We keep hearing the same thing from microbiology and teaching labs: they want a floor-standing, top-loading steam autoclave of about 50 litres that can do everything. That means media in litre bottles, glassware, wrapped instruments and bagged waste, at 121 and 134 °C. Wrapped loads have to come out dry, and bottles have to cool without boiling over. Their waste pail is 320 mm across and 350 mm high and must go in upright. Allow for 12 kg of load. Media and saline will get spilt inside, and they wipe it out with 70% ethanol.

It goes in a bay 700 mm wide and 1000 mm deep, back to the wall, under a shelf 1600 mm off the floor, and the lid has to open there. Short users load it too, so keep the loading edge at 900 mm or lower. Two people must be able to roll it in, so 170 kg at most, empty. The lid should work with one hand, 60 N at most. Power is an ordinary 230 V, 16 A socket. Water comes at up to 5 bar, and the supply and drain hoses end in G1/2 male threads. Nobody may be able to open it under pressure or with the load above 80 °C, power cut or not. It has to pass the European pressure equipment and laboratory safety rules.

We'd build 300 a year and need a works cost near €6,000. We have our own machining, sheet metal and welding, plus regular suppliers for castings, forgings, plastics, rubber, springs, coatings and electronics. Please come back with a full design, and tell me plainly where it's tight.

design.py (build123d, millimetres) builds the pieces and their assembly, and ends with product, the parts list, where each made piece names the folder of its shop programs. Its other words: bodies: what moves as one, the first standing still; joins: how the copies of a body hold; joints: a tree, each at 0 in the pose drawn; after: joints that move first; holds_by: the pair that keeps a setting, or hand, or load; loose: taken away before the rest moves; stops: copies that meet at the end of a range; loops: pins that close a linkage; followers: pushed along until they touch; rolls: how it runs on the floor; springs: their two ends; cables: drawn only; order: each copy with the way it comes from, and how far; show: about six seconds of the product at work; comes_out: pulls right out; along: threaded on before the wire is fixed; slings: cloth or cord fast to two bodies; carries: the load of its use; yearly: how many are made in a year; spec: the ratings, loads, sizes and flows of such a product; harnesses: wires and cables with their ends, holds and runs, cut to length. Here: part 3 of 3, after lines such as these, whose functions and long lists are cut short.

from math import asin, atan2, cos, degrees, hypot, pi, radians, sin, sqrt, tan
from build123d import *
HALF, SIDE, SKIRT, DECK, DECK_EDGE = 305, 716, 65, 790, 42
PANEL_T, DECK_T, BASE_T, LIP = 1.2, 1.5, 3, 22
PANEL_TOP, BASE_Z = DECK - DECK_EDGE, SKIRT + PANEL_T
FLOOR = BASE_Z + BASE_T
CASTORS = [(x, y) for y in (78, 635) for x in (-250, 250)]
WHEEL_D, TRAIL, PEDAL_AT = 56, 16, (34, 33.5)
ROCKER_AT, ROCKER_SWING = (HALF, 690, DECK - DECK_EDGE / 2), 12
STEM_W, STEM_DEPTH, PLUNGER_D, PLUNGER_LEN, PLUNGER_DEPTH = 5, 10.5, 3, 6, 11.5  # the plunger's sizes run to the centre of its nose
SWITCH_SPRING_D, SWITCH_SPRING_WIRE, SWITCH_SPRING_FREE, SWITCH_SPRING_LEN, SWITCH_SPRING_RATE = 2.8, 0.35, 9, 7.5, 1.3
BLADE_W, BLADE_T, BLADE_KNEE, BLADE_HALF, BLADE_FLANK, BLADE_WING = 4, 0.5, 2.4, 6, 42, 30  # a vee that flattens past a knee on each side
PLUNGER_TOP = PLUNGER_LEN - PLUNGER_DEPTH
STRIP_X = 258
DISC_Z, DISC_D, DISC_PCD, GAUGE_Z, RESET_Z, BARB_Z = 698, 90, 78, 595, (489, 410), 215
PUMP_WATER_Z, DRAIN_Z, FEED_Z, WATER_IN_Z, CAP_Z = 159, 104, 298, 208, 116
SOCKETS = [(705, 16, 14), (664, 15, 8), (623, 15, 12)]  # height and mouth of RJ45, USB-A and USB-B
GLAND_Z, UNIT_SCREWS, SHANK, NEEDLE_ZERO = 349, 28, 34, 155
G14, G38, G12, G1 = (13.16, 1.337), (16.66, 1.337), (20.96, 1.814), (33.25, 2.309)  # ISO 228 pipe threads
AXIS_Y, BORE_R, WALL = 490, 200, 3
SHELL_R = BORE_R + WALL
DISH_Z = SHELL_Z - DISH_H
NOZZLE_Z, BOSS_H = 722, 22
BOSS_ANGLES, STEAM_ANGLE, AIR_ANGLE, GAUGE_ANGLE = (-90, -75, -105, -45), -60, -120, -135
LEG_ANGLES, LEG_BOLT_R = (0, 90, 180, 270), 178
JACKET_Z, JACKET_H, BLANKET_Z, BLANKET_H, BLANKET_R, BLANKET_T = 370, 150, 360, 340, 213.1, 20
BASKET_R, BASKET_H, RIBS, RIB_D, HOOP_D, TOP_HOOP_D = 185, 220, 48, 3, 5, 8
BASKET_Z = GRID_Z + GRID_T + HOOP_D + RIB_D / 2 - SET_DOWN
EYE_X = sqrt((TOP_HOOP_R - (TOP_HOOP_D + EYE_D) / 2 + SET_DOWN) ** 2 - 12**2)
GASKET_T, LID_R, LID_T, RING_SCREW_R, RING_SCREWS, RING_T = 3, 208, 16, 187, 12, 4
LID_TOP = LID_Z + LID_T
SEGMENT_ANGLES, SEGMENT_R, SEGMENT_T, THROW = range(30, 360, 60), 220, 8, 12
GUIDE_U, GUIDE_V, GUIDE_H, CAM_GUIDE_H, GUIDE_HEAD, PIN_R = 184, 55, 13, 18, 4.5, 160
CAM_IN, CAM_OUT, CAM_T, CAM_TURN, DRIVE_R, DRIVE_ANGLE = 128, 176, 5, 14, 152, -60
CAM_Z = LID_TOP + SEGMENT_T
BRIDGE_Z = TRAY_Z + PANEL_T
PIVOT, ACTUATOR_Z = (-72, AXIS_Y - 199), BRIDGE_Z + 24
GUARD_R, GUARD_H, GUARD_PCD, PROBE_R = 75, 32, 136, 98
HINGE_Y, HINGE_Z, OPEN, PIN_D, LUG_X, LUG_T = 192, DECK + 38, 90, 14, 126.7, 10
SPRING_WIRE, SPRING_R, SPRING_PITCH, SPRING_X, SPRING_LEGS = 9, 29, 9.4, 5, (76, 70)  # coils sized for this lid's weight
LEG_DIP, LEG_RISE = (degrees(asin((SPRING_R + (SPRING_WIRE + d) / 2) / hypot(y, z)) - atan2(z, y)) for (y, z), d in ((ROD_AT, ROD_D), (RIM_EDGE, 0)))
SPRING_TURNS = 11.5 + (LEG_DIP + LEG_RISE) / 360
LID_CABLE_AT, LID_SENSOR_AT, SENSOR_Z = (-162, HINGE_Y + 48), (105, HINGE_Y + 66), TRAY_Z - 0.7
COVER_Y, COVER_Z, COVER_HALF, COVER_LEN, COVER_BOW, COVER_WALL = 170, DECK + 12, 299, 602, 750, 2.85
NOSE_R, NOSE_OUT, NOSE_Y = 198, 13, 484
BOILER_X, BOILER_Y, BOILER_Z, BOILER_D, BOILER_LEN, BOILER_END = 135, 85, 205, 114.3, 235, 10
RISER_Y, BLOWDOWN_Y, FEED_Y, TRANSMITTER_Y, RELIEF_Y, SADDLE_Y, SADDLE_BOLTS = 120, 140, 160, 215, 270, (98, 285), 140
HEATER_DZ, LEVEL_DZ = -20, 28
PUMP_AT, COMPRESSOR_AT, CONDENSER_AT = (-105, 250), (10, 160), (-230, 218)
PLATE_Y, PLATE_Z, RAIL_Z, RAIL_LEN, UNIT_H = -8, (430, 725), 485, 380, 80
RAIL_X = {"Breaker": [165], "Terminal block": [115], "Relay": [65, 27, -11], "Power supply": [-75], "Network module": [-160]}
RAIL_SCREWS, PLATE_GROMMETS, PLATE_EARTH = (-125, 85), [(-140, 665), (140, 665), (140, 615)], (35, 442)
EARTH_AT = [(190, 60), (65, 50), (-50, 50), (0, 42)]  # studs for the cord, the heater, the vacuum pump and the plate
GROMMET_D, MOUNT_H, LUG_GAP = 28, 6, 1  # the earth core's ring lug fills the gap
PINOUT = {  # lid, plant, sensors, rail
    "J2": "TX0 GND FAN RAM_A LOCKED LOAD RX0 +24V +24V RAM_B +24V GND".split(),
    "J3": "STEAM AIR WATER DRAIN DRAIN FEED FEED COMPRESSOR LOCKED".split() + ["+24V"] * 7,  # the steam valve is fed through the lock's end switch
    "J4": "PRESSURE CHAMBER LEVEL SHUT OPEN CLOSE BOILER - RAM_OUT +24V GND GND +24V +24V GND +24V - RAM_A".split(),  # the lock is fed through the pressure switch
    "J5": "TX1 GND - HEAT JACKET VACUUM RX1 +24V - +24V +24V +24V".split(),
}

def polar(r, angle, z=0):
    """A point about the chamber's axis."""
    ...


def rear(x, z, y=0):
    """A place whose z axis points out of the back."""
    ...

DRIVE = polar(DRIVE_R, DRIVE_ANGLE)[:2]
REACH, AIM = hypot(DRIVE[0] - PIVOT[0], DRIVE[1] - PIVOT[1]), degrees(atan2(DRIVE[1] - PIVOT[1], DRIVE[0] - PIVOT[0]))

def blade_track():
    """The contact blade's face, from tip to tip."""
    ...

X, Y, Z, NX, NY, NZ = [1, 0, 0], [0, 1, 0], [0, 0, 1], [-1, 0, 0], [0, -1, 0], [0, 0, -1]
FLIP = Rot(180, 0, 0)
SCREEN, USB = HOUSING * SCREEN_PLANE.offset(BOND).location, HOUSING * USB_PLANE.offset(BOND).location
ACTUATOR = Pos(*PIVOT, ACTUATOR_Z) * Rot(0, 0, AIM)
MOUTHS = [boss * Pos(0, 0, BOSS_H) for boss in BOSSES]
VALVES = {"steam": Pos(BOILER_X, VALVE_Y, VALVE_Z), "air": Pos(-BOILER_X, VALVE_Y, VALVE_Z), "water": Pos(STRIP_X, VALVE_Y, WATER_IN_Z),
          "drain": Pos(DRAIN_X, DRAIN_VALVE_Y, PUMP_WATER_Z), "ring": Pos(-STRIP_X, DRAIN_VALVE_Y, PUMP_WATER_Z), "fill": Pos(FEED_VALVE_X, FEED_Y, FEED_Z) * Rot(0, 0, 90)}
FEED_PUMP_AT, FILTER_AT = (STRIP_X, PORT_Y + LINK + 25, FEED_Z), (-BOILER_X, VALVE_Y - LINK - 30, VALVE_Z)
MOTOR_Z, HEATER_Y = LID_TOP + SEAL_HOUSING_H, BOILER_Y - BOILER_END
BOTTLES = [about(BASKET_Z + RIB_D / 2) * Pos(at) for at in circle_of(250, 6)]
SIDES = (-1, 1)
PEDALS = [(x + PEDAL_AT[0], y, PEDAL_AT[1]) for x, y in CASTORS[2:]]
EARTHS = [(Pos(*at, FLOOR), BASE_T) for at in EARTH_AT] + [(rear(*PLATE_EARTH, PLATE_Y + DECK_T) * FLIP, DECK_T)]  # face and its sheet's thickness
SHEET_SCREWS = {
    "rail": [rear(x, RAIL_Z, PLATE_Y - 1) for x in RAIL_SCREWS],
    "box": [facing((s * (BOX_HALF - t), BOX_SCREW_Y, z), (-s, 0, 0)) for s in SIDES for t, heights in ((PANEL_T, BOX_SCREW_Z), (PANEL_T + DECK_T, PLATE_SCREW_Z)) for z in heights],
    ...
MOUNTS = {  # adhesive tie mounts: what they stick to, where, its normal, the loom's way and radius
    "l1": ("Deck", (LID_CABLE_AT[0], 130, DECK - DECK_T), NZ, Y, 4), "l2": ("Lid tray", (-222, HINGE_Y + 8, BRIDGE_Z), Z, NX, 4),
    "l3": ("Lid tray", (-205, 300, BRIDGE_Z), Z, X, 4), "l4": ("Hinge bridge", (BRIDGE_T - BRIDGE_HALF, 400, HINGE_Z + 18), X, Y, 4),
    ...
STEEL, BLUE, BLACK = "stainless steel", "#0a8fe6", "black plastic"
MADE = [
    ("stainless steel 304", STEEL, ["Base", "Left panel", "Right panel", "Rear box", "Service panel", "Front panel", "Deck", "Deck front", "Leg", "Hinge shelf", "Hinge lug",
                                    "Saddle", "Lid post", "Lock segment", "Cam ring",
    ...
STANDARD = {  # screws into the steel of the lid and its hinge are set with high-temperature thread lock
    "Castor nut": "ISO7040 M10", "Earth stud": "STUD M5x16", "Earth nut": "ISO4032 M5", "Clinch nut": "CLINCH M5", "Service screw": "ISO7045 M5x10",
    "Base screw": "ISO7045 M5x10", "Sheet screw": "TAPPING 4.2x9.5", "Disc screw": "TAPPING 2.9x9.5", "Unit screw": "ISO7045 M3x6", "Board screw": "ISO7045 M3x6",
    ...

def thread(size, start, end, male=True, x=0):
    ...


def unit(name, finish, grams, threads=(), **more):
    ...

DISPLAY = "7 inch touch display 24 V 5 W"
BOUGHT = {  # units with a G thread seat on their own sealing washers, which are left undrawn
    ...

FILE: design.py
    "Touch screen": unit(DISPLAY, BLACK, 330),
    "Screen face": unit(DISPLAY, "#dfe8f5 plastic", 20),
    "DIN rail": unit("DIN rail 35 x 7.5 x 380", "zinc steel", 130),
    "Breaker": unit("two-pole main switch and circuit breaker 230 V 16 A", "light grey plastic", 220),
    "Terminal block": unit("DIN rail distribution terminal block 32 A", "#3060b0 plastic", 70),
    "Relay": unit("DIN rail solid-state relay 230 V 20 A, 24 V input", "dark grey plastic", 200),
    "Power supply": unit("DIN rail power supply 230 V to 24 V 150 W, class II", "dark grey plastic", 330),
    "Network module": unit("DIN rail serial to Ethernet and USB module 24 V 2 W", "light grey plastic", 110),
    "Grommet": unit("rubber grommet 28 x 22", "black rubber", 2, material="rubber EPDM"),
    "Tie mount": unit("self-adhesive cable tie mount 20 x 20", "white plastic", 1.2, material="PA6"),
    "Bottle": unit("laboratory bottle GL45 1000 ml", "clear", 560, thread((44, 4), 203, 225), material="glass", prop=True),
    "Bottle cap": unit("screw cap GL45", "#1838c8 plastic", 15, thread((44, 4), -22, 0, False), prop=True),
}
PIECES = {name: {"folder": name.lower().replace(" ", "_"), "material": material, "finish": finish} for material, finish, names in MADE for name in names}
PIECES |= {name: {"bought": size, "material": "stainless steel 316", "finish": STEEL} for name, size in STANDARD.items()} | BOUGHT
PIECES["Clinch nut"]["material"] = PIECES["Earth stud"]["material"] = "stainless steel 17-4PH"  # harder than the sheet that they are pressed into
PIECES["Drain nipple"]["threads"], PIECES["Drain cap"]["threads"] = thread(G38, 9, 19), thread(G38, 0, 10, False)


def each(name, last, first=1):
    return [f"{name}-{k}" for k in range(first, last + 1)]


def one(*names):
    return [name if name[-1].isdigit() or name[0] == "@" else name + "-1" for name in names]


def joined(how, first, *others):
    return [[*one(other, first), how] for other in others]


def put(way, travel, *names):
    return {"put": one(*names), "from": list(way), "travel": travel}


def group(name, first, *steps):
    return {"group": name, "steps": [{"put": one(first)}, *steps]}


def outward(angle, length=1):
    return list(Vector(length, 0).rotate(Axis.Z, angle))


def axis_of(place):
    return [round(v, 5) for v in place.z_axis.direction]


def screwed(where, *way_out):
    """The steps that drive one set of sheet screws, a step for each direction."""
    steps = {}
    for k, (name, place) in enumerate((name, place) for name, places in SHEET_SCREWS.items() for place in places):
        if name == where:
            steps.setdefault(tuple(axis_of(place)), []).append(f"Sheet screw-{k + 1}")
    return [{"put": names, "path": [[11 * v for v in way], *way_out]} for way, names in steps.items()]


def stuck_on(host):
    mounts = {f"Tie mount-{k}": mount[2] for k, mount in enumerate(MOUNTS.values(), 1) if mount[0] == host}
    return put(next(iter(mounts.values())), 60, *mounts)


RAIL_UNITS = [copy for name, places in RAIL_X.items() for copy in each(name, len(places))]
HOOPS = each("Basket hoop", 4) + one("Inner hoop", "Foot hoop")
FITTINGS = {  # the ferrules are swaged on, and the nuts that hold them can be undone
    "Solenoid valve-1": ["Steam pipe", "Riser pipe"], "Solenoid valve-2": ["Air pipe", "Link pipe-1"], "Solenoid valve-3": ["Cooling coil", "Water inlet pipe"],
    "Solenoid valve-4": ["Drain pipe", "Link pipe-2"], "Solenoid valve-5": ["Link pipe-3", "Ring water pipe"], "Solenoid valve-6": ["Feed pipe", "Delivery pipe"],
    "Air filter": ["Link pipe-1", "Compressor pipe"], "Feed pump": ["Delivery pipe", "Link pipe-4"], "Tee": ["Discharge pipe", "Outfall pipe", "Cooling coil"],
    "Condenser": ["Link pipe-2", "Link pipe-3", "Suction pipe", "Condenser pipe"], "Vacuum pump": ["Suction pipe", "Discharge pipe", "Ring water pipe"],
    "Compressor": ["Compressor pipe"], "Safety valve-1": ["Relief pipe"], "Safety valve-2": ["Blowoff pipe"], "Gauge": ["Gauge pipe"],
}
BULKHEADS = {"Port-1": "Condenser pipe", "Port-2": "Outfall pipe", "Port-3": "Link pipe-4", "Port-4": "Water inlet pipe", "Hose barb": "Relief pipe", "Drain nipple": "Blowdown pipe"}
JOINS = [
    # TIG welds
    *joined("weld", "Chamber shell", "Rim", "Chamber bottom", "Support hoop", "Cooling coil", "Steam pipe", "Air pipe", "Gauge pipe", *each("Boss", 4), *each("Leg", 4)),
    *joined("weld", "Chamber bottom", "Drain pipe"),
    *joined("weld", "Hinge shelf", "Rim", *each("Hinge lug", 2)),
    *joined("weld", "Boiler tube", "Boiler end", "Heater flange", *each("Boss", 6, 5), "Riser pipe", "Feed pipe", "Blowdown pipe", *each("Saddle", 2)),
    *joined("weld", "Lid plate", "Fan boss", *each("Lid post", 4)),
    *joined("weld", "Hinge bridge", "Anchor rod", "Pivot post", "Cross beam", *each("Outrigger", 2)),
    *joined("weld", "Base", "Base brace", *each("Castor pad", 4)),
    *joined("weld", "Cam ring", "Drive post"),
    *joined("weld", "Guard band", "Guard face"),
    *joined("weld", "Deck", "Deck front"),
    *[j for fitting, pipe in BULKHEADS.items() for j in joined("weld", fitting, pipe)],
    # every crossing of the basket is resistance welded; on the thin hoops one in eight is listed
    *joined("weld", "Top hoop", *each("Basket rib", RIBS), *each("Basket eye", 2)),
    *[j for hoop in HOOPS for j in joined("weld", hoop, *each("Basket rib", RIBS)[::8])],
    *[j for fitting, pipes in FITTINGS.items() for j in joined("crimp", fitting, *pipes)],
    *[[f"Cam pin-{k}", f"Lock segment-{k}", "press"] for k in range(1, 7)],
    *[[f"Cover insert-{k}", f"Cover block-{k}", "press"] for k in range(1, 5)],  # knurled and melted in
    *joined("press", "Hinge bridge", *each("Hinge bush", 2)),
    *joined("press", "Actuator", "Eye bush-1"), *joined("press", "Actuator rod", "Eye bush-2"),
    *joined("press", "Fan boss", "Shaft seal"),
    *joined("press", "Rear box", *each("Clinch nut", 4)),
    *joined("press", "Electrical plate", *each("Standoff", 4), "Earth stud-5"),
    *joined("press", "Base", *each("Earth stud", 4), *each("Clinch nut", 10, 5)),
    *joined("press", "Drain cap", "Cap seal"),
    *joined("snap", "DIN rail", *RAIL_UNITS),
    *joined("snap", "Deck", "Lid switch"),
    *joined("snap", "Left panel", "Gauge"),
    *joined("glue", "Chamber shell", "Heating jacket"),
    *joined("glue", "Lid cover", "Screen housing", *each("Cover block", 4), *each("Ear boss", 2)),
    *[[f"Tie mount-{k}", mount[0] + "-1", "glue"] for k, mount in enumerate(MOUNTS.values(), 1)],
    *joined("glue", "Screen housing", "Touch screen"),
    *joined("rests", "Support hoop", "Floor plate"),
]
ORDER = [  # springs, hinge pin and cover screws go in with the lid raised and the springs nearly slack
    {"put": ["Base-1"]}, put(NZ, 30, "Base brace"), put(Z, 30, *each("Castor pad", 4)), put(NZ, 20, *each("Earth stud", 4)), put(Z, 30, *each("Clinch nut", 10, 5)),
    *[put(NZ, 30, f"Castor stem-{k}", f"Castor-{k}", f"Twin wheel-{k}", *[f"Brake pedal-{k - 2}"] * (k > 2)) for k in range(1, 5)], put(Z, 30, *each("Castor nut", 4)),
    group("vessel", "Chamber shell", put(NZ, 20, "Support hoop"), put(Z, 600, "Cooling coil"), put(Z, 20, "Rim"), put(NZ, 20, "Chamber bottom"), put(NZ, 20, "Drain pipe"),
          *[put(outward(a), 20, name) for a, name in zip(BOSS_ANGLES + LEG_ANGLES, each("Boss", 4) + each("Leg", 4))],
          *[put(outward(a), 10, name) for a, name in ((STEAM_ANGLE, "Steam pipe"), (AIR_ANGLE, "Air pipe"), (GAUGE_ANGLE, "Gauge pipe"))],
          put(NY, 60, "Hinge shelf"), put(Z, 20, *each("Hinge lug", 2))),
    put(Z, 300, "@vessel"), put(Z, 60, "Lid sensor"), put(NZ, 25, "Sensor nut", *each("Leg screw", 4)),
    *[{"put": [f"Leg nut-{k}"], "path": [[0, 0, 30], outward(a + 90, 45), outward(a, 320)]} for k, a in enumerate(LEG_ANGLES, 1)],
    {"put": ["Heating jacket-1"], "in_place": "wound"}, {"put": ["Insulation-1"], "in_place": "wound"},  # one wrap each, the felt taped at its lap
    *[put(outward(a), 35, name) for a, name in zip(BOSS_ANGLES, ("Safety valve", "Pressure sensor", "Chamber probe", "Pressure switch"))],
    put(NY, 20, *each("Solenoid valve", 4)), put(NY, 20, *each("Link pipe", 2)), put(NY, 150, "Air filter"),
    {"put": ["Condenser-1"], "path": [[0, -15, 0], [0, 0, 25], [0, -300, 0]]}, put(Z, 40, *each("Plant screw", 6, 5)),
    {"put": ["Vacuum pump-1"], "path": [[0, 0, 25], [0, -400, 0]]}, put(Z, 150, *each("Plant screw", 2)), put(Z, 100, "Compressor"), put(Z, 150, *each("Plant screw", 4, 3)),
    group("generator", "Boiler tube", put(Y, 20, "Boiler end"), put(NY, 20, "Heater flange"), put(Z, 20, *each("Boss", 6, 5), "Riser pipe", "Feed pipe"),
          put(NZ, 20, "Blowdown pipe"), put(NZ, 40, *each("Saddle", 2)), put(NY, 240, "Heater", "Level probe"), put(Z, 20, "Safety valve-2", "Pressure sensor-2")),
    {"put": ["@generator"], "path": [[0, -15, 0], [0, 0, 25], [0, -330, 0]]}, *[put(Z, 80, name) for name in each("Plant screw", 10, 7)],
    put(NZ, 15, *each("Plant nut", 10)), put(Y, 20, "Link pipe-3"), put(Y, 20, "Solenoid valve-5"), {"put": ["Ring water pipe-1"], "path": [[0, 12, 0], [0, 0, 28], [-300, 0, 0]]},
    {"put": ["Blowoff pipe-1"], "path": [[0, 0, 40], [200, 0, 0]]}, put(X, 20, "Solenoid valve-6"), put(X, 20, "Delivery pipe"),
    group("outfall", "Tee", put(X, 20, "Discharge pipe"), put(NX, 20, "Outfall pipe")), put(NY, 150, "@outfall"),
    put(NY, 20, "Suction pipe", "Compressor pipe", "Relief pipe", "Water inlet pipe", "Condenser pipe", "Feed pump"),
    group("left", "Left panel", stuck_on("Left panel")), put(NX, 120, "@left"), put(X, 120, "Right panel"), put(NZ, 15, *each("Base screw", 6)),
    put(Z, 14, *each("Port nut", 4), *each("Gland nut", 3)), put(NY, 40, "Port-1", "Port-2", "Port-4", "Hose barb", "Drain nipple"), put(NY, 20, "Cord gland"),
    group("feed port", "Port-3", put(Y, 20, "Link pipe-4")), put(NY, 80, "@feed port"),
    group("cap", "Drain cap", put(Y, 20, "Cap seal")), put(NY, 20, "@cap"),
    put(NY, 40, "Gauge", "Gauge dial", "Gauge needle"), put(NY, 10, "Blanking disc"), put(NY, 12, *each("Disc screw", 3)),
    *[{"put": [f"Thermostat-{k}", f"Reset button-{k}"], "path": [[0, 30, 0], [80, 0, 0], [0, -100, 0]]} for k in (1, 2)],
    put(Y, 10, "Network socket", "USB socket", "Printer socket"), put(NY, 10, *each("Unit screw", 10)),
    group("electrics", "Electrical plate", stuck_on("Electrical plate"), put(Y, 15, *each("Standoff", 4)), put(NY, 20, "Earth stud-5"),
          put(NY, 15, "DIN rail", *each("Grommet", 3)), *screwed("rail"),
          put(NY, 15, *RAIL_UNITS), put(NY, 15, "Control board"), put(NY, 10, *each("Board screw", 4))),
    group("box", "Rear box", put(Y, 10, *each("Clinch nut", 4))), put(NY, 60, "@electrics"),
    *[step for name in ("Toothed washer", "Earth nut") for step in (put(Z, 25, *each(name, 4)), put(Y, 20, f"{name}-5"))],
    put(NY, 120, "@box"), *screwed("box", [0, 20, 0], [0, 0, 700]),
    group("deck", "Deck", put(Y, 20, "Deck front"), put(X, 25, "Lid switch", "Rocker", "Contact blade", "Switch plunger", "Switch spring"), put(Z, 10, "Grommet-4"), stuck_on("Deck")), put(Z, 120, "@deck"),
    *[{"put": [name], "path": [[0, 0, -11], [0, 20, 0], [-at.position.X / 2, 0, 0], [0, 200, 0]] if at.position.Y > AXIS_Y else
       [[0, 0, -11], [-at.position.X / 2, 0, 0], [0, 0, -324], [0, -200, 0]]} for name, at in zip(screwed("deck")[0]["put"], SHEET_SCREWS["deck"])],
    put(Y, 60, "Front panel"), *screwed("front"), put(Y, 60, "Fascia"), *screwed("fascia"),
    put(X, 15, "Stop screw-1"), put(NX, 15, "Stop screw-2"), put(Z, 500, "Floor plate"),
    group("basket", "Top hoop", put(Z, 240, *each("Basket rib", RIBS)), put(NZ, 200, *HOOPS), put(Z, 20, *each("Basket eye", 2))), put(Z, 500, "@basket"),
    put(Z, 500, *each("Bottle", len(BOTTLES))), put(Z, 30, *each("Bottle cap", len(BOTTLES))),
    group("guard", "Guard band", put(NZ, 10, "Guard face"), put(Z, 40, *each("Guard spacer", 3))),
    group("lid", "Lid plate", put(Z, 20, "Fan boss", *each("Lid post", 4)), put(Z, 10, "Shaft seal"), put(Z, 70, "Fan motor", "Fan shaft"), put(Z, 15, *each("Motor screw", 3)),
          put(NZ, 20, "Lid gasket", "Fan wheel"), put(NZ, 20, *each("Limiter", RING_SCREWS)), put(NZ, 20, "Clamp ring", "Fan nut"), put(NZ, 15, *each("Ring screw", RING_SCREWS)),
          put(NZ, 40, "@guard"), put(NZ, 45, *each("Guard screw", 3)), {"put": ["Load probe-1"], "in_place": "threaded"}),
    put(Z, 100, "@lid"),
    *[step for k, a in enumerate(SEGMENT_ANGLES, 1) for step in (
        group(f"segment {k}", f"Lock segment-{k}", put(Z, 15, f"Cam pin-{k}")), {"put": [f"@segment {k}"], "path": [outward(a, -THROW), [0, 0, 60]]})],
    put(Z, 20, *each("Segment guide", 12)), put(Z, 25, *each("Guide screw", 12)),
    group("cam", "Cam ring", put(Z, 10, "Drive post")), put(Z, 100, "@cam"), put(Z, 25, *each("Cam guide", 3)), put(Z, 30, *each("Cam screw", 3)),
    put(Z, 80, "Lid tray"), stuck_on("Lid tray"),
    group("bridge", "Hinge bridge", put(X, 260, "Anchor rod"), put(Z, 10, "Pivot post"), put(NZ, 30, "Cross beam", *each("Outrigger", 2)),
          put(NX, 10, "Hinge bush-1"), put(X, 10, "Hinge bush-2"), stuck_on("Hinge bridge")),
    put(Z, 80, "@bridge"), put(Z, 25, *each("Bridge screw", 4)),
    group("springs", "Arbor", put(NX, 130, "Left torsion spring"), put(X, 130, "Right torsion spring")), put(NY, 120, "@springs"),
    put(X, 300, "Hinge pin"), put(Z, 20, *each("Hinge clip", 2)),
    put(Z, 30, "Actuator", "Actuator rod"), put(Z, 20, *each("Eye bush", 2)), put(outward(AIM - 90), 12, *each("Post clip", 2)),
    group("console", "Screen housing", put(axis_of(SCREEN), 30, "Touch screen", "Screen face"), put(axis_of(USB), 30, "Capped socket"), put(axis_of(USB * FLIP), 25, "Port nut-5")),
    group("cover", "Lid cover", put(NZ, 30, *each("Cover block", 4)), put(NZ, 30, *each("Cover insert", 4)), put(Y, 20, *each("Ear boss", 2)),
          put(Z, 30, "@console")), put(Z, 150, "@cover"),
    *[{"put": each("Cover screw", k + 1, k), "path": [[0, 0, -18], [s * 60, 0, 0]]} for k, s in zip((1, 3), SIDES)],
    put([0, -0.7, 0.7], 100, "Bellows"), *screwed("bellows"),
    put(NY, 20, "Service panel"), put(NY, 15, *each("Service screw", 4)),
]
STROKE = REACH - (Vector(polar(DRIVE_R, DRIVE_ANGLE - CAM_TURN)) - Vector(PIVOT)).length
UNLOCKED = {"lock": -CAM_TURN}
CLICK, WING_DEPTH = one("Switch plunger", "Contact blade"), -Vector(blade_track()[0]).rotate(Axis.Z, -BLADE_WING).Y
PLUNGER_LIFT = PLUNGER_DEPTH - (WING_DEPTH - PLUNGER_D / 2) / cos(radians(BLADE_WING - ROCKER_SWING))
LID_GRIP = [0, COVER_Y + COVER_LEN + NOSE_OUT - 1, COVER_Z + 2]
CAPILLARIES = [  # to the bulbs in the jacket's and the heater's pockets
    [([-STRIP_X, PANEL_T + 38, RESET_Z[0]], Y), ([-215, 65, RESET_Z[0]], X), ([-10, 190, JACKET_Z + 60], Y), ([-10, AXIS_Y - SHELL_R - 36, JACKET_Z + 47], Y)],
    [([-STRIP_X, PANEL_T + 38, RESET_Z[1]], Y), ([-225, 62, 370], NZ), ([-60, 28, 260], X), ([105, 22, 210], X), ([BOILER_X, HEATER_Y - 28, BOILER_Z + HEATER_DZ + 14], Y)],
]
SPRINGS, SPRING_END = one("Left torsion spring", "Right torsion spring"), SPRING_X + SPRING_PITCH * SPRING_TURNS
SPRING_TIPS = [Vector(0, SPRING_LEGS[0], -SPRING_R).rotate(Axis.X, LEG_RISE), Vector(0, SPRING_LEGS[1], SPRING_R).rotate(Axis.X, -LEG_DIP)]


# ---- Wiring


def end(on, by, at, out, row=X, **more):
    return {"on": one(on)[0], "by": by, "at": list(at), "out": list(out), "row": row, **more}


def lead(on, place, z):
    return end(on, "lead", (place * Pos(0, 0, z)).position, axis_of(place), list(place.x_axis.direction))


def terminal(copy, side, dx=0, by="ferrule", pitch=9):
    """Terminals on top of a rail unit (side 1) or under it (side -1)."""
    name, number = copy.split("-")
    return end(copy, by, (RAIL_X[name][int(number) - 1] + dx, TRUNK_Y, RAIL_Z + side * UNIT_H / 2), (0, 0, side), pitch=pitch)


def header(ref):
    return {"board": "Control board-1", "ref": ref, "keyed": "labelled, and each loom reaches its own header only"}


def ties(*names):
    return {name: {"tie": f"Tie mount-{k}", "at": list(Vector(at) + Vector(normal) * (MOUNT_H + r)), "along": way}
            for k, (name, (_, at, normal, way, r)) in enumerate(MOUNTS.items(), 1) if name in names}


def fork(x, y, z, along):
    return {"at": [x, y, z], "along": along}


def through(k):
    x, z = PLATE_GROMMETS[k]
    return [x, PLATE_Y - 25, z], [x, PLATE_Y + 15, z]


def cores(ref, size, *pins):
    """Wires from a header: (pin, far end, amps)."""
    colours = {"+24V": "red", "GND": "black"}
    return [[PINOUT[ref][pin - 1], f"{ref}.{pin}", to, f"{size} {colours.get(PINOUT[ref][pin - 1], 'white')}", amps] for pin, to, amps in pins]


def pair(pin, to, amps, first=1, row=6):
    return (pin, f"{to}.{first}", amps), (pin + row, f"{to}.{first + 1}", amps)


TRUNK_Y, TRUNK_Z = PLATE_Y - 28, RAIL_Z - 110
SCREEN_BACK = SCREEN * Pos(0, 0, -20) * FLIP
HARNESSES = [
    {"name": "Mains", "after": "@electrics",
     "ends": {"wall": {"by": "open", "at": [HALF + 25, 330, 6], "out": NY},  # the cord goes on to a moulded 16 A plug
              "strip": {"by": "strip", "at": [215, 75, GLAND_Z], "along": NX},
              "earth": end("Earth stud", "ring M5", (*EARTH_AT[0], FLOOR), NY, Z), "main": terminal("Breaker-1", 1, pitch=14), "fused": terminal("Breaker-1", -1, pitch=14),
              "block": terminal("Terminal block-1", -1, pitch=4.5), "psu": terminal("Power supply-1", -1),
              **{f"k{k}": terminal(f"Relay-{k}", -1) for k in (1, 2, 3)},
              **{f"t{k}": end(f"Thermostat-{k}", "spade 6.3", (-STRIP_X + 18, 32, z), X, Z, pitch=12) for k, z in enumerate(RESET_Z, 1)},
              "heater": end("Heater", "spade 6.3", (BOILER_X, HEATER_Y - 28, BOILER_Z + HEATER_DZ), NY, pitch=12),
              "jacket": end("Heating jacket", "lead", polar(SHELL_R + 36, -90, JACKET_Z + 40), NY),
              "pump": end("Vacuum pump", "ferrule", (PUMP_AT[0], PUMP_AT[1] - 65, FLOOR + 135), NY, pitch=6)},
     "holds": {"gland": {"by": "Cord gland-1", "at": [STRIP_X, -10, GLAND_Z], "along": Y}, "m1": fork(140, TRUNK_Y, TRUNK_Z, NX), "m2": fork(85, TRUNK_Y, TRUNK_Z, NX),
               "m3": fork(35, TRUNK_Y, TRUNK_Z, NX), "m4": fork(-40, TRUNK_Y, TRUNK_Z, NX), "m5": fork(-150, 30, TRUNK_Z + 25, NX)},
     "runs": [["wall", 665, [HALF + 25, 130, 30], [HALF + 5, -30, 200], [HALF - 15, -70, 300], "gland"], ["gland", 114, [STRIP_X - 10, 60, GLAND_Z], "strip"],
              ["strip", 390, [185, 30, 300], [190, 35, 110], "earth"], {"via": ["strip", 315, [185, 40, 370], [193, -30, 420], [193, TRUNK_Y, 550], "main"], "cover": "sleeve"},
              ["fused", 74, "m1", 57, "m2", 52, "m3", 80, "m4", 140, "m5", 85, "t2"], ["m1", 74, "block"], ["m2", 72, "k1"], ["m3", 70, "k2"], ["m3", 90, "k3"], ["m4", 80, "psu"], ["m5", 135, [-185, 34, 470], "t1"],
              ["m2", 255, [70, -20, 300], [BOILER_X - 10, -5, 200], "heater"], ["m4", 315, [-60, 10, 385], [-30, 130, 410], "jacket"], ["m4", 320, [-90, 10, 300], [PUMP_AT[0], 110, 215], "pump"]],
     "cables": [{"kind": "3x2.5 black rubber cable", "d": 8.5, "from": "wall", "to": "strip", "cores": [["L", "1", "1", "brown", 15.6], ["N", "2", "2", "blue", 15.6], ["PE", "3", "3", "green-yellow", 0]]}],

     "wires": [["L", "strip.1", "main.1", "2.5 mm2 brown", 15.6], ["N", "strip.2", "main.2", "2.5 mm2 blue", 15.6], ["PE", "strip.3", "earth.1", "2.5 mm2 green-yellow"],
               ["L1", "fused.1", "block.1", "4 mm2 brown", 15.6], ["N1", "fused.2", "block.6", "4 mm2 blue", 15.6],
               *[[net, a, b, f"{size} mm2 silicone {'blue' if net == 'N1' else 'brown'}", amps] for size, amps, wires in (
                   (2.5, 12.2, [("L1", "block.2", "k1.1"), ("H1", "k1.2", "t2.1"), ("H2", "t2.2", "heater.1"), ("N1", "block.7", "heater.2")]),
                   (0.75, 1.8, [("L1", "block.3", "k2.1"), ("J1", "k2.2", "t1.1"), ("J2", "t1.2", "jacket.1"), ("N1", "block.8", "jacket.2")]),
                   (0.75, 1.2, [("L1", "block.4", "k3.1"), ("V1", "k3.2", "pump.1"), ("N1", "block.9", "pump.2"), ("L1", "block.5", "psu.1"), ("N1", "block.10", "psu.2")]))
                 for net, a, b in wires]]},
    {"name": "Supply", "after": "@electrics", "ends": {"J1": header("J1"), "dc": terminal("Power supply-1", 1, -25)}, "runs": [["J1", 95, "dc"]],
     "wires": [["VIN", "J1.1", "dc.1", "AWG18 red", 6.25], ["GND", "J1.2", "dc.2", "AWG18 black", 6.25]]},
    {"name": "Rail", "after": "@electrics",
     "ends": {"J5": header("J5"), "serial": terminal("Network module-1", 1, 5, pitch=5), **{f"c{k}": terminal(f"Relay-{k}", 1) for k in (1, 2, 3)}},
     "holds": {"r1": fork(-20, -58, 575, NZ)}, "runs": [["J5", 42, "r1", 110, "c1"], ["r1", 75, "c2"], ["r1", 55, "c3"], ["r1", 165, [-90, -70, 560], "serial"]],
     "wires": cores("J5", "AWG22", *pair(1, "serial", 0.01), *pair(2, "serial", 0.1, 3), *pair(4, "c1", 0.01), *pair(5, "c2", 0.01), *pair(6, "c3", 0.01))},
    {"name": "Plant", "after": "@electrics",
     "ends": {"J3": header("J3"), **{name: lead(f"Solenoid valve-{k}", place, 58) for k, (name, place) in enumerate(VALVES.items(), 1)},
              "feed": lead("Feed pump", Pos(FEED_PUMP_AT), 22), "blower": lead("Compressor", Pos(COMPRESSOR_AT[0], COMPRESSOR_AT[1] + 20, FLOOR), 72)},
     "holds": ties("p1", "p2") | {"p3": fork(120, 110, 500, Y)},
     "runs": [{"via": ["J3", 220, *through(2), "p1"], "cover": "ties"},
              ["p1", 150, [135, 30, 485], "p3", 100, "steam"], ["p3", 305, [0, 170, 510], "air"], ["p3", 335, [230, 190, 420], "water"], ["p3", 265, [220, 130, 440], "feed"],
              ["p3", 430, [60, 170, 440], "blower"], {"via": ["p3", 550, [-100, 150, 540], [-285, 200, 470], "p2"], "cover": "ties"},
              ["p2", 255, [-240, 260, 290], "drain"], ["p2", 235, [-275, 260, 290], "ring"], ["p3", 205, [190, 160, 450], "fill"]],
     "wires": cores("J3", "AWG22 silicone", *[wire for pin, (to, amps) in enumerate([(name, 0.33) for name in VALVES] + [("feed", 0.83), ("blower", 2)], 1)
                                               for wire in pair(pin, to, amps, row=8)])},
    # Panels, deck and vessel are earthed through their screws, bare metal on bare metal
    *[{"name": name + " earth", "after": "@electrics", "ends": {f"e{k}": end(f"Earth stud-{k + 1}", "ring M5", (*EARTH_AT[k], FLOOR), out, Z), f"f{k}": far},
       "runs": [[f"e{k}", *way, f"f{k}"]], "wires": [["PE", f"e{k}.1", f"f{k}.1", "2.5 mm2 silicone green-yellow"]]}
      for k, (name, out, way, far) in enumerate((
          ("Heater", X, [160, [115, 35, 105], [BOILER_X, 8, 145]], end("Heater", "spade 6.3", (BOILER_X, HEATER_Y - 28, BOILER_Z + HEATER_DZ - 14), NY)),
          ("Pump", Y, [220, [-52, 95, 130], [-70, 130, 205]], end("Vacuum pump", "ferrule", (PUMP_AT[0] + 18, PUMP_AT[1] - 65, FLOOR + 135), NY)),
          ("Plate", X, [390, [40, 36, 110], [35, 10, 360]], end("Earth stud-5", "ring M5", EARTHS[4][0].position, NZ, Y))), 1)],
    {"name": "Sensors", "after": "@deck",
     "ends": {"J4": header("J4") | {"fitted_in_place": True}, "pressure": lead("Pressure sensor", MOUTHS[1], 45), "chamber": lead("Chamber probe", MOUTHS[2], 25),
              "level": lead("Level probe", rear(BOILER_X, BOILER_Z + LEVEL_DZ, HEATER_Y), 20), "shut": end("Lid sensor", "lead", (*LID_SENSOR_AT, SENSOR_Z - 50), NZ),
              "boiler": lead("Pressure sensor-2", MOUTHS[5], 45), "vented": lead("Pressure switch", MOUTHS[3], 45),
              "key": end("Lid switch", "lead", Vector(ROCKER_AT) - (18, 0), NX, Z)},
     "holds": ties("s1", "s2", "s3") | {"s4": fork(125, 170, 750, Y)},
     "runs": [{"via": ["J4", 300, *through(1), "s1"], "cover": "ties"},
              ["s1", 75, "s4", 235, "s2", 280, "s3", 130, [250, 680, 772], "key"], ["s4", 95, "pressure"], ["s4", 255, [20, 205, 750], [-70, 215, 730], "chamber"], ["s4", 115, [112, 240, 735], "shut"],
              ["s4", 595, [160, 180, 690], [165, 60, 420], [BOILER_X + 10, 30, 260], "level"],
              ["s4", 470, [165, 205, 690], [170, 225, 420], "boiler"], ["s4", 175, [195, 235, 735], "vented"]],
     "wires": cores("J4", "AWG24 silicone", *[wire for pin, to, amps in ((1, "pressure", 0.02), (2, "chamber", 0.01), (3, "level", 0.01), (4, "shut", 0.01), (5, "key", 0.01),
                                                                          (7, "boiler", 0.02), (9, "vented", 0.63)) for wire in pair(pin, to, amps, row=9)],
                    (6, "key.3", 0.01), (15, "shut.3", 0.01))},
    {"name": "Lid", "after": "Post clip-1",
     "ends": {"J2": header("J2"), "screen": end("Touch screen", "JST XH 4", (SCREEN_BACK * Pos(-50, 0)).position, axis_of(SCREEN_BACK)),
              "fan": lead("Fan motor", rear(0, MOTOR_Z + 55, AXIS_Y), 20), "ram": lead("Actuator", ACTUATOR * Pos(30, 0), 15), "load": end("Load probe", "lead", (-PROBE_R, AXIS_Y, LID_TOP + 42), Z)},
     "holds": ties("l1", "l2", "l3", "l4"),
     "runs": [{"via": ["J2", 310, *through(0), "l1"], "cover": "ties"}, {"via": ["l1", 250, [LID_CABLE_AT[0], 200, DECK - 45], [*LID_CABLE_AT, DECK - 20], [*LID_CABLE_AT, DECK + 12], "l2"], "cover": "braid"},
              {"via": ["l2", 165, [-265, 250, BRIDGE_Z + 10], "l3", 225, [-160, 305, HINGE_Z + 30], [-122, 320, HINGE_Z + 58], [-98, 355, HINGE_Z + 35], "l4"], "cover": "ties"},
              ["l4", 195, [-60, 410, HINGE_Z + 70], "screen"], ["l4", 150, "fan"], ["l4", 180, [-60, 330, HINGE_Z + 60], "ram"], ["l4", 150, [-100, 465, HINGE_Z + 45], "load"]],
     "wires": cores("J2", "AWG24 silicone", *pair(1, "screen", 0.01), *pair(2, "screen", 0.2, 3), *pair(3, "fan", 0.83), *pair(4, "ram", 0.63), *pair(5, "ram", 0.34, 3), *pair(6, "load", 0.01))},
    {"name": "Console", "after": "Port nut-5",
     "ends": {"host": end("Touch screen", "JST XH 4", (SCREEN_BACK * Pos(30, -30)).position, axis_of(SCREEN_BACK)), "stick": lead("Capped socket", USB * FLIP, 22)},
     "runs": [["host", 200, "stick"]], "wires": [[net, f"host.{k}", f"stick.{k}", f"AWG26 {colour}", 0.5] for k, (net, colour) in enumerate((("VBUS", "red"), ("D-", "white"), ("D+", "green"), ("0V", "black")), 1)]},
    *[{"name": plug + " lead", "after": "@electrics",
       "ends": {f"a{k}": terminal("Network module-1", -1, 20 - 20 * k, "RJ45" if k == 0 else "USB-A"), f"b{k}": end(socket, plug, (STRIP_X, PANEL_T + 30, SOCKETS[k][0]), Y)},
       "runs": [[f"a{k}", length, [-140 - 15 * k, -10, 390], [-130 - 15 * k, 18, 450], [-40, 50 + 12 * k, 590 - 15 * k], [200, 105, SOCKETS[k][0] - 15], f"b{k}"]],
       "cables": [{"kind": "USB cable" if k else "Cat6", "d": 4, "from": f"a{k}", "to": f"b{k}", "amps": 0.1}]}
      for k, (socket, plug, length) in enumerate((("Network socket", "RJ45", 665), ("USB socket", "USB-A", 650), ("Printer socket", "USB-B", 645)))],
]
product = {
    "name": "Vertical top-loading autoclave, 50 L",
    "yearly": 300,
    "pieces": PIECES,
    "bodies": {
        "cabinet": ["Base-1"],
        "lid": one("Lid plate", "Lid gasket", "Clamp ring", "Fan boss", "Shaft seal", "Fan motor", "Guard band", "Guard face", "Load probe", "Pivot post", "Post clip-2", "Lid tray",
                   "Hinge bridge", "Anchor rod", "Lid cover", "Screen housing", "Touch screen", "Screen face", "Capped socket", "Port nut-5",
                   *each("Ring screw", RING_SCREWS), *each("Limiter", RING_SCREWS), "Cross beam", *each("Outrigger", 2),
                   *each("Lid post", 4), *each("Motor screw", 3), *each("Guard screw", 3), *each("Guard spacer", 3), *each("Segment guide", 12), *each("Guide screw", 12),
                   *each("Cam guide", 3), *each("Cam screw", 3), *each("Bridge screw", 4), *each("Hinge bush", 2), *each("Cover block", 4),
                   *stuck_on("Lid tray")["put"], *stuck_on("Hinge bridge")["put"], *each("Cover insert", 4), *each("Cover screw", 4), *each("Ear boss", 2), *screwed("bellows")[1]["put"]),
        "cam": one("Cam ring", "Drive post", "Post clip-1"),
        **{f"segment {k}": [f"Lock segment-{k}", f"Cam pin-{k}"] for k in range(1, 7)},
        "actuator": ["Actuator-1", "Eye bush-1"],
        "ram": ["Actuator rod-1", "Eye bush-2"],
        "fan": one("Fan shaft", "Fan wheel", "Fan nut"),
        "basket": one("Top hoop", *HOOPS, *each("Basket rib", RIBS), *each("Basket eye", 2)),
        **{f"bottle {k}": [f"Bottle-{k}", f"Bottle cap-{k}"] for k, _ in enumerate(BOTTLES, 1)},
        "rocker": one("Rocker", "Switch spring"),
        "plunger": ["Switch plunger-1"],
        "cap": one("Drain cap", "Cap seal"),
        "needle": ["Gauge needle-1"],
        **{f"{body} {k}": [f"{piece}-{k}"] for body, piece, count in (("reset", "Reset button", 2), ("swivel", "Castor", 4), ("wheel", "Twin wheel", 4), ("brake", "Brake pedal", 2))
           for k in range(1, count + 1)},
    },
    "joins": JOINS,
    "joints": [  # ram, resets and brakes are held by the screw, spring or catch inside their bought units
        {"name": "lid", "type": "hinge", "on": "cabinet", "moves": "lid", "at": [0, HINGE_Y, HINGE_Z], "axis": X, "range": [0, OPEN], "after": UNLOCKED},
        {"name": "lock", "type": "hinge", "on": "lid", "moves": "cam", "at": polar(0, 0, CAM_Z), "axis": Z, "range": [-CAM_TURN, 0]},
        *[{"name": f"segment {k}", "type": "slide", "on": "lid", "moves": f"segment {k}", "at": polar(GUIDE_U, a, LID_TOP), "axis": outward(a), "range": [-THROW, 0]}
          for k, a in enumerate(SEGMENT_ANGLES, 1)],
        {"name": "actuator", "type": "hinge", "on": "lid", "moves": "actuator", "at": [*PIVOT, ACTUATOR_Z], "axis": Z},
        {"name": "ram", "type": "slide", "on": "actuator", "moves": "ram", "at": [*DRIVE, ACTUATOR_Z], "axis": outward(AIM), "range": [-STROKE, 0], "holds_by": one("Actuator", "Actuator rod")},
        {"name": "fan", "type": "hinge", "on": "lid", "moves": "fan", "at": polar(0, 0, MOTOR_Z), "axis": Z},
        {"name": "basket", "type": "slide", "on": "cabinet", "moves": "basket", "at": polar(0, 0, BASKET_Z), "axis": Z, "range": [0, 1150], "loose": True, "after": UNLOCKED | {"lid": OPEN}},
        *[{"name": f"bottle {k}", "type": "slide", "on": "basket", "moves": f"bottle {k}", "at": at.position, "axis": Z, "range": [0, 1150], "loose": True, "after": UNLOCKED | {"lid": OPEN}}
          for k, at in enumerate(BOTTLES, 1)],
        {"name": "rocker", "type": "hinge", "on": "cabinet", "moves": "rocker", "at": ROCKER_AT, "axis": Y, "range": [-ROCKER_SWING, ROCKER_SWING], "holds_by": CLICK},
        {"name": "plunger", "type": "slide", "on": "rocker", "moves": "plunger", "at": Vector(ROCKER_AT) + (PLUNGER_TOP, 0), "axis": X, "range": [0, PLUNGER_LIFT]},
        {"name": "cap", "type": "screw", "on": "cabinet", "moves": "cap", "at": [STRIP_X, -10, CAP_Z], "axis": NY, "pitch": G38[1], "range": [0, 2520], "comes_out": True},
        {"name": "needle", "type": "hinge", "on": "cabinet", "moves": "needle", "at": [-STRIP_X, -3, GAUGE_Z], "axis": Y, "range": [-45, 225], "holds_by": "load"},
        *[{"name": f"reset {k}", "type": "slide", "on": "cabinet", "moves": f"reset {k}", "at": [-STRIP_X, 0, z], "axis": Y, "range": [0, 2],
           "holds_by": [f"Thermostat-{k}", f"Reset button-{k}"]} for k, z in enumerate(RESET_Z, 1)],
        *[{"name": f"swivel {k}", "type": "hinge", "on": "cabinet", "moves": f"swivel {k}", "at": [*at, BASE_Z - 17], "axis": Z} for k, at in enumerate(CASTORS, 1)],
        *[{"name": f"brake {k}", "type": "hinge", "on": f"swivel {k + 2}", "moves": f"brake {k}", "at": at, "axis": Y, "range": [0, 25],
           "holds_by": [f"Castor-{k + 2}", f"Brake pedal-{k}"]} for k, at in enumerate(PEDALS, 1)],
        *[{"name": f"wheel {k}", "type": "hinge", "on": f"swivel {k}", "moves": f"wheel {k}", "at": [x + TRAIL, y, WHEEL_D / 2], "axis": Y} for k, (x, y) in enumerate(CASTORS, 1)],
    ],
    "loops": [
        *[{"between": ["cam", f"segment {k}"], "type": "slot", "at": polar(PIN_R, a, CAM_Z + CAM_T / 2), "axis": Z,
           "along": (Vector(polar(PIN_R - THROW, a + CAM_TURN)) - polar(PIN_R, a)).normalized()} for k, a in enumerate(SEGMENT_ANGLES, 1)],
        {"between": ["ram", "cam"], "at": [*DRIVE, ACTUATOR_Z], "axis": Z},
    ],
    "followers": [{"joint": "plunger", "between": CLICK, "toward": -1}],
    "stops": [
        {"joint": "lid", "at": OPEN, "between": one("Hinge bridge", "Stop screw")},
        {"joint": "lid", "at": 0, "between": one("Lid gasket", "Rim")},
        *[{"joint": "lock", "at": at, "between": one("Cam ring", "Cam pin")} for at in (-CAM_TURN, 0)],  # the actuator's end switches are set to trip just before
        *[{"joint": "rocker", "at": s * ROCKER_SWING, "between": one("Rocker", "Lid switch")} for s in SIDES],
    ],
    "springs": [{"copy": name, "from": ["cabinet", SPRING_TIPS[0] + (s * SPRING_X, HINGE_Y, HINGE_Z)], "to": ["lid", SPRING_TIPS[1] + (s * SPRING_END, HINGE_Y, HINGE_Z)]}
                for s, name in zip(SIDES, SPRINGS)]
    + [{"copy": "Switch spring-1", "from": ["plunger", Vector(ROCKER_AT) + (PLUNGER_TOP, 0)], "to": ["rocker", Vector(ROCKER_AT) + (PLUNGER_TOP + SWITCH_SPRING_LEN, 0)]}],
    "slings": [["Bellows-1", "cabinet", "lid"]],  # a rubber hood that folds on its pleats
    "cables": [{"d": 1.5, "finish": "copper", "through": [["cabinet", *point] for point in way]} for way in CAPILLARIES],  # the thermostats' own tubes
    "rolls": {"along": X, "wheels": [[f"wheel {k}", f"Twin wheel-{k}"] for k in range(1, 5)]},
    "carries": [{"on": ["Floor plate-1"], "newtons": 200}],
    "order": ORDER,
    "harnesses": HARNESSES,
    "show": [
        {"move": {"rocker": ROCKER_SWING}, "seconds": 0.3}, {"move": UNLOCKED, "seconds": 0.5}, {"move": {"lid": OPEN, "rocker": 0}, "seconds": 1.4},
        {"move": {"basket": 500}, "seconds": 1.2}, {"move": {"basket": 0}, "seconds": 1.1}, {"move": {"lid": 0}, "seconds": 1.2},
        {"move": {"lock": 0}, "seconds": 0.4}, {"move": {"fan": -720}, "seconds": 0.5, "steady": True},
    ],
    "spec": {
        "grams": 147000,  # as drawn, without the bottles
        "volts": 230, "watts": 3600, "bar": 2.4, "range_c": [5, 135], "hot": {"Heater-1": 145, "Heating jacket-1": 135},
        "mates": [["Port-1", "G1/2"], ["Drain nipple-1", "G3/8"]],
        "wetted": one("Chamber shell", "Chamber bottom", "Rim", "Lid plate", "Lid gasket", "Floor plate", "Basket rib", "Fan wheel", "Boiler tube",
                      "Clamp ring", "Guard band", "Guard face", "Shaft seal", "Load probe"),
        "meets": ["water", "ethanol", "autoclave"],  # only the wetted pieces meet the steam
        "loads": [{"in": "Chamber shell-1", "bar": 2.4}, {"in": "Boiler tube-1", "bar": 2.7}, {"joint": "lid", "newtons": 50}],
        "flows": [{"of": "water", "bar": 5, "in": [STRIP_X, -15, WATER_IN_Z], "out": [-STRIP_X, -15, DRAIN_Z], "bore": 6},
                  {"of": "water", "bar": 5, "in": [-STRIP_X, -15, PUMP_WATER_Z], "out": [-STRIP_X, -15, DRAIN_Z], "bore": 4},
                  {"of": "water", "bar": 5, "in": [STRIP_X, -15, FEED_Z], "out": [BOILER_X, FEED_Y, BOILER_Z + 45], "bore": 4},
                  {"of": "steam", "bar": 2.4, "in": [BOILER_X, RISER_Y, BOILER_Z + 45], "out": polar(BORE_R - 5, STEAM_ANGLE, NOZZLE_Z), "bore": 6},
                  {"of": "steam", "bar": 2.4, "in": polar(0, 0, DISH_Z + 5), "out": [-STRIP_X, -15, DRAIN_Z], "bore": 6}],
        "work": [{"drive": "ram", "by": "motor", "out": "segment 1", "travel": THROW, "newtons": 100, "rated": 300}],
        "acts": [
            {"act": "key press", "joint": "rocker", "from": 0, "to": ROCKER_SWING, "grip": "Rocker-1", "at": Vector(ROCKER_AT) + (5.6, 0, -7), "hold": "Deck-1",
             "by": ["Switch spring-1", CLICK], "curve": [[0, 3.2], [4, 3.6], [7.5, 3.6], [9.6, 2.2], [11.8, 2], [ROCKER_SWING, 4]], "source": "worked"},
            {"act": "door", "joint": "lid", "from": 0, "to": OPEN, "grip": "Lid cover-1", "at": LID_GRIP, "hold": "Deck-1",
             "by": SPRINGS, "curve": [[0, -16], [15, 10], [45, 24], [70, 8], [OPEN, -16]], "source": "worked"},
            {"act": "lift", "joint": "basket", "from": 0, "to": 500, "grip": "Basket eye-2", "at": [EYE_X, AXIS_Y, BASKET_Z + BASKET_H + 36], "hold": "Deck-1",
             "by": [], "curve": [[0, 56], [500, 56]], "source": "worked"},
            {"act": "shut the lid", "joint": "lid", "from": OPEN, "to": 0, "grip": "Lid cover-1", "at": LID_GRIP, "hold": "Deck-1",
             "by": SPRINGS, "curve": [[OPEN, 22], [70, 2], [45, -8], [15, 10], [2, 35], [0, 50]], "source": "worked"},
            {"act": "screw cap", "joint": "cap", "from": 0, "to": 2520, "grip": "Drain cap-1", "at": [STRIP_X + 12.5, -19, CAP_Z], "hold": "Right panel-1",
             "by": [one("Cap seal", "Drain nipple")], "curve": [[0, 500], [270, 30], [2520, 20]], "source": "worked"},
        ],
    },
}
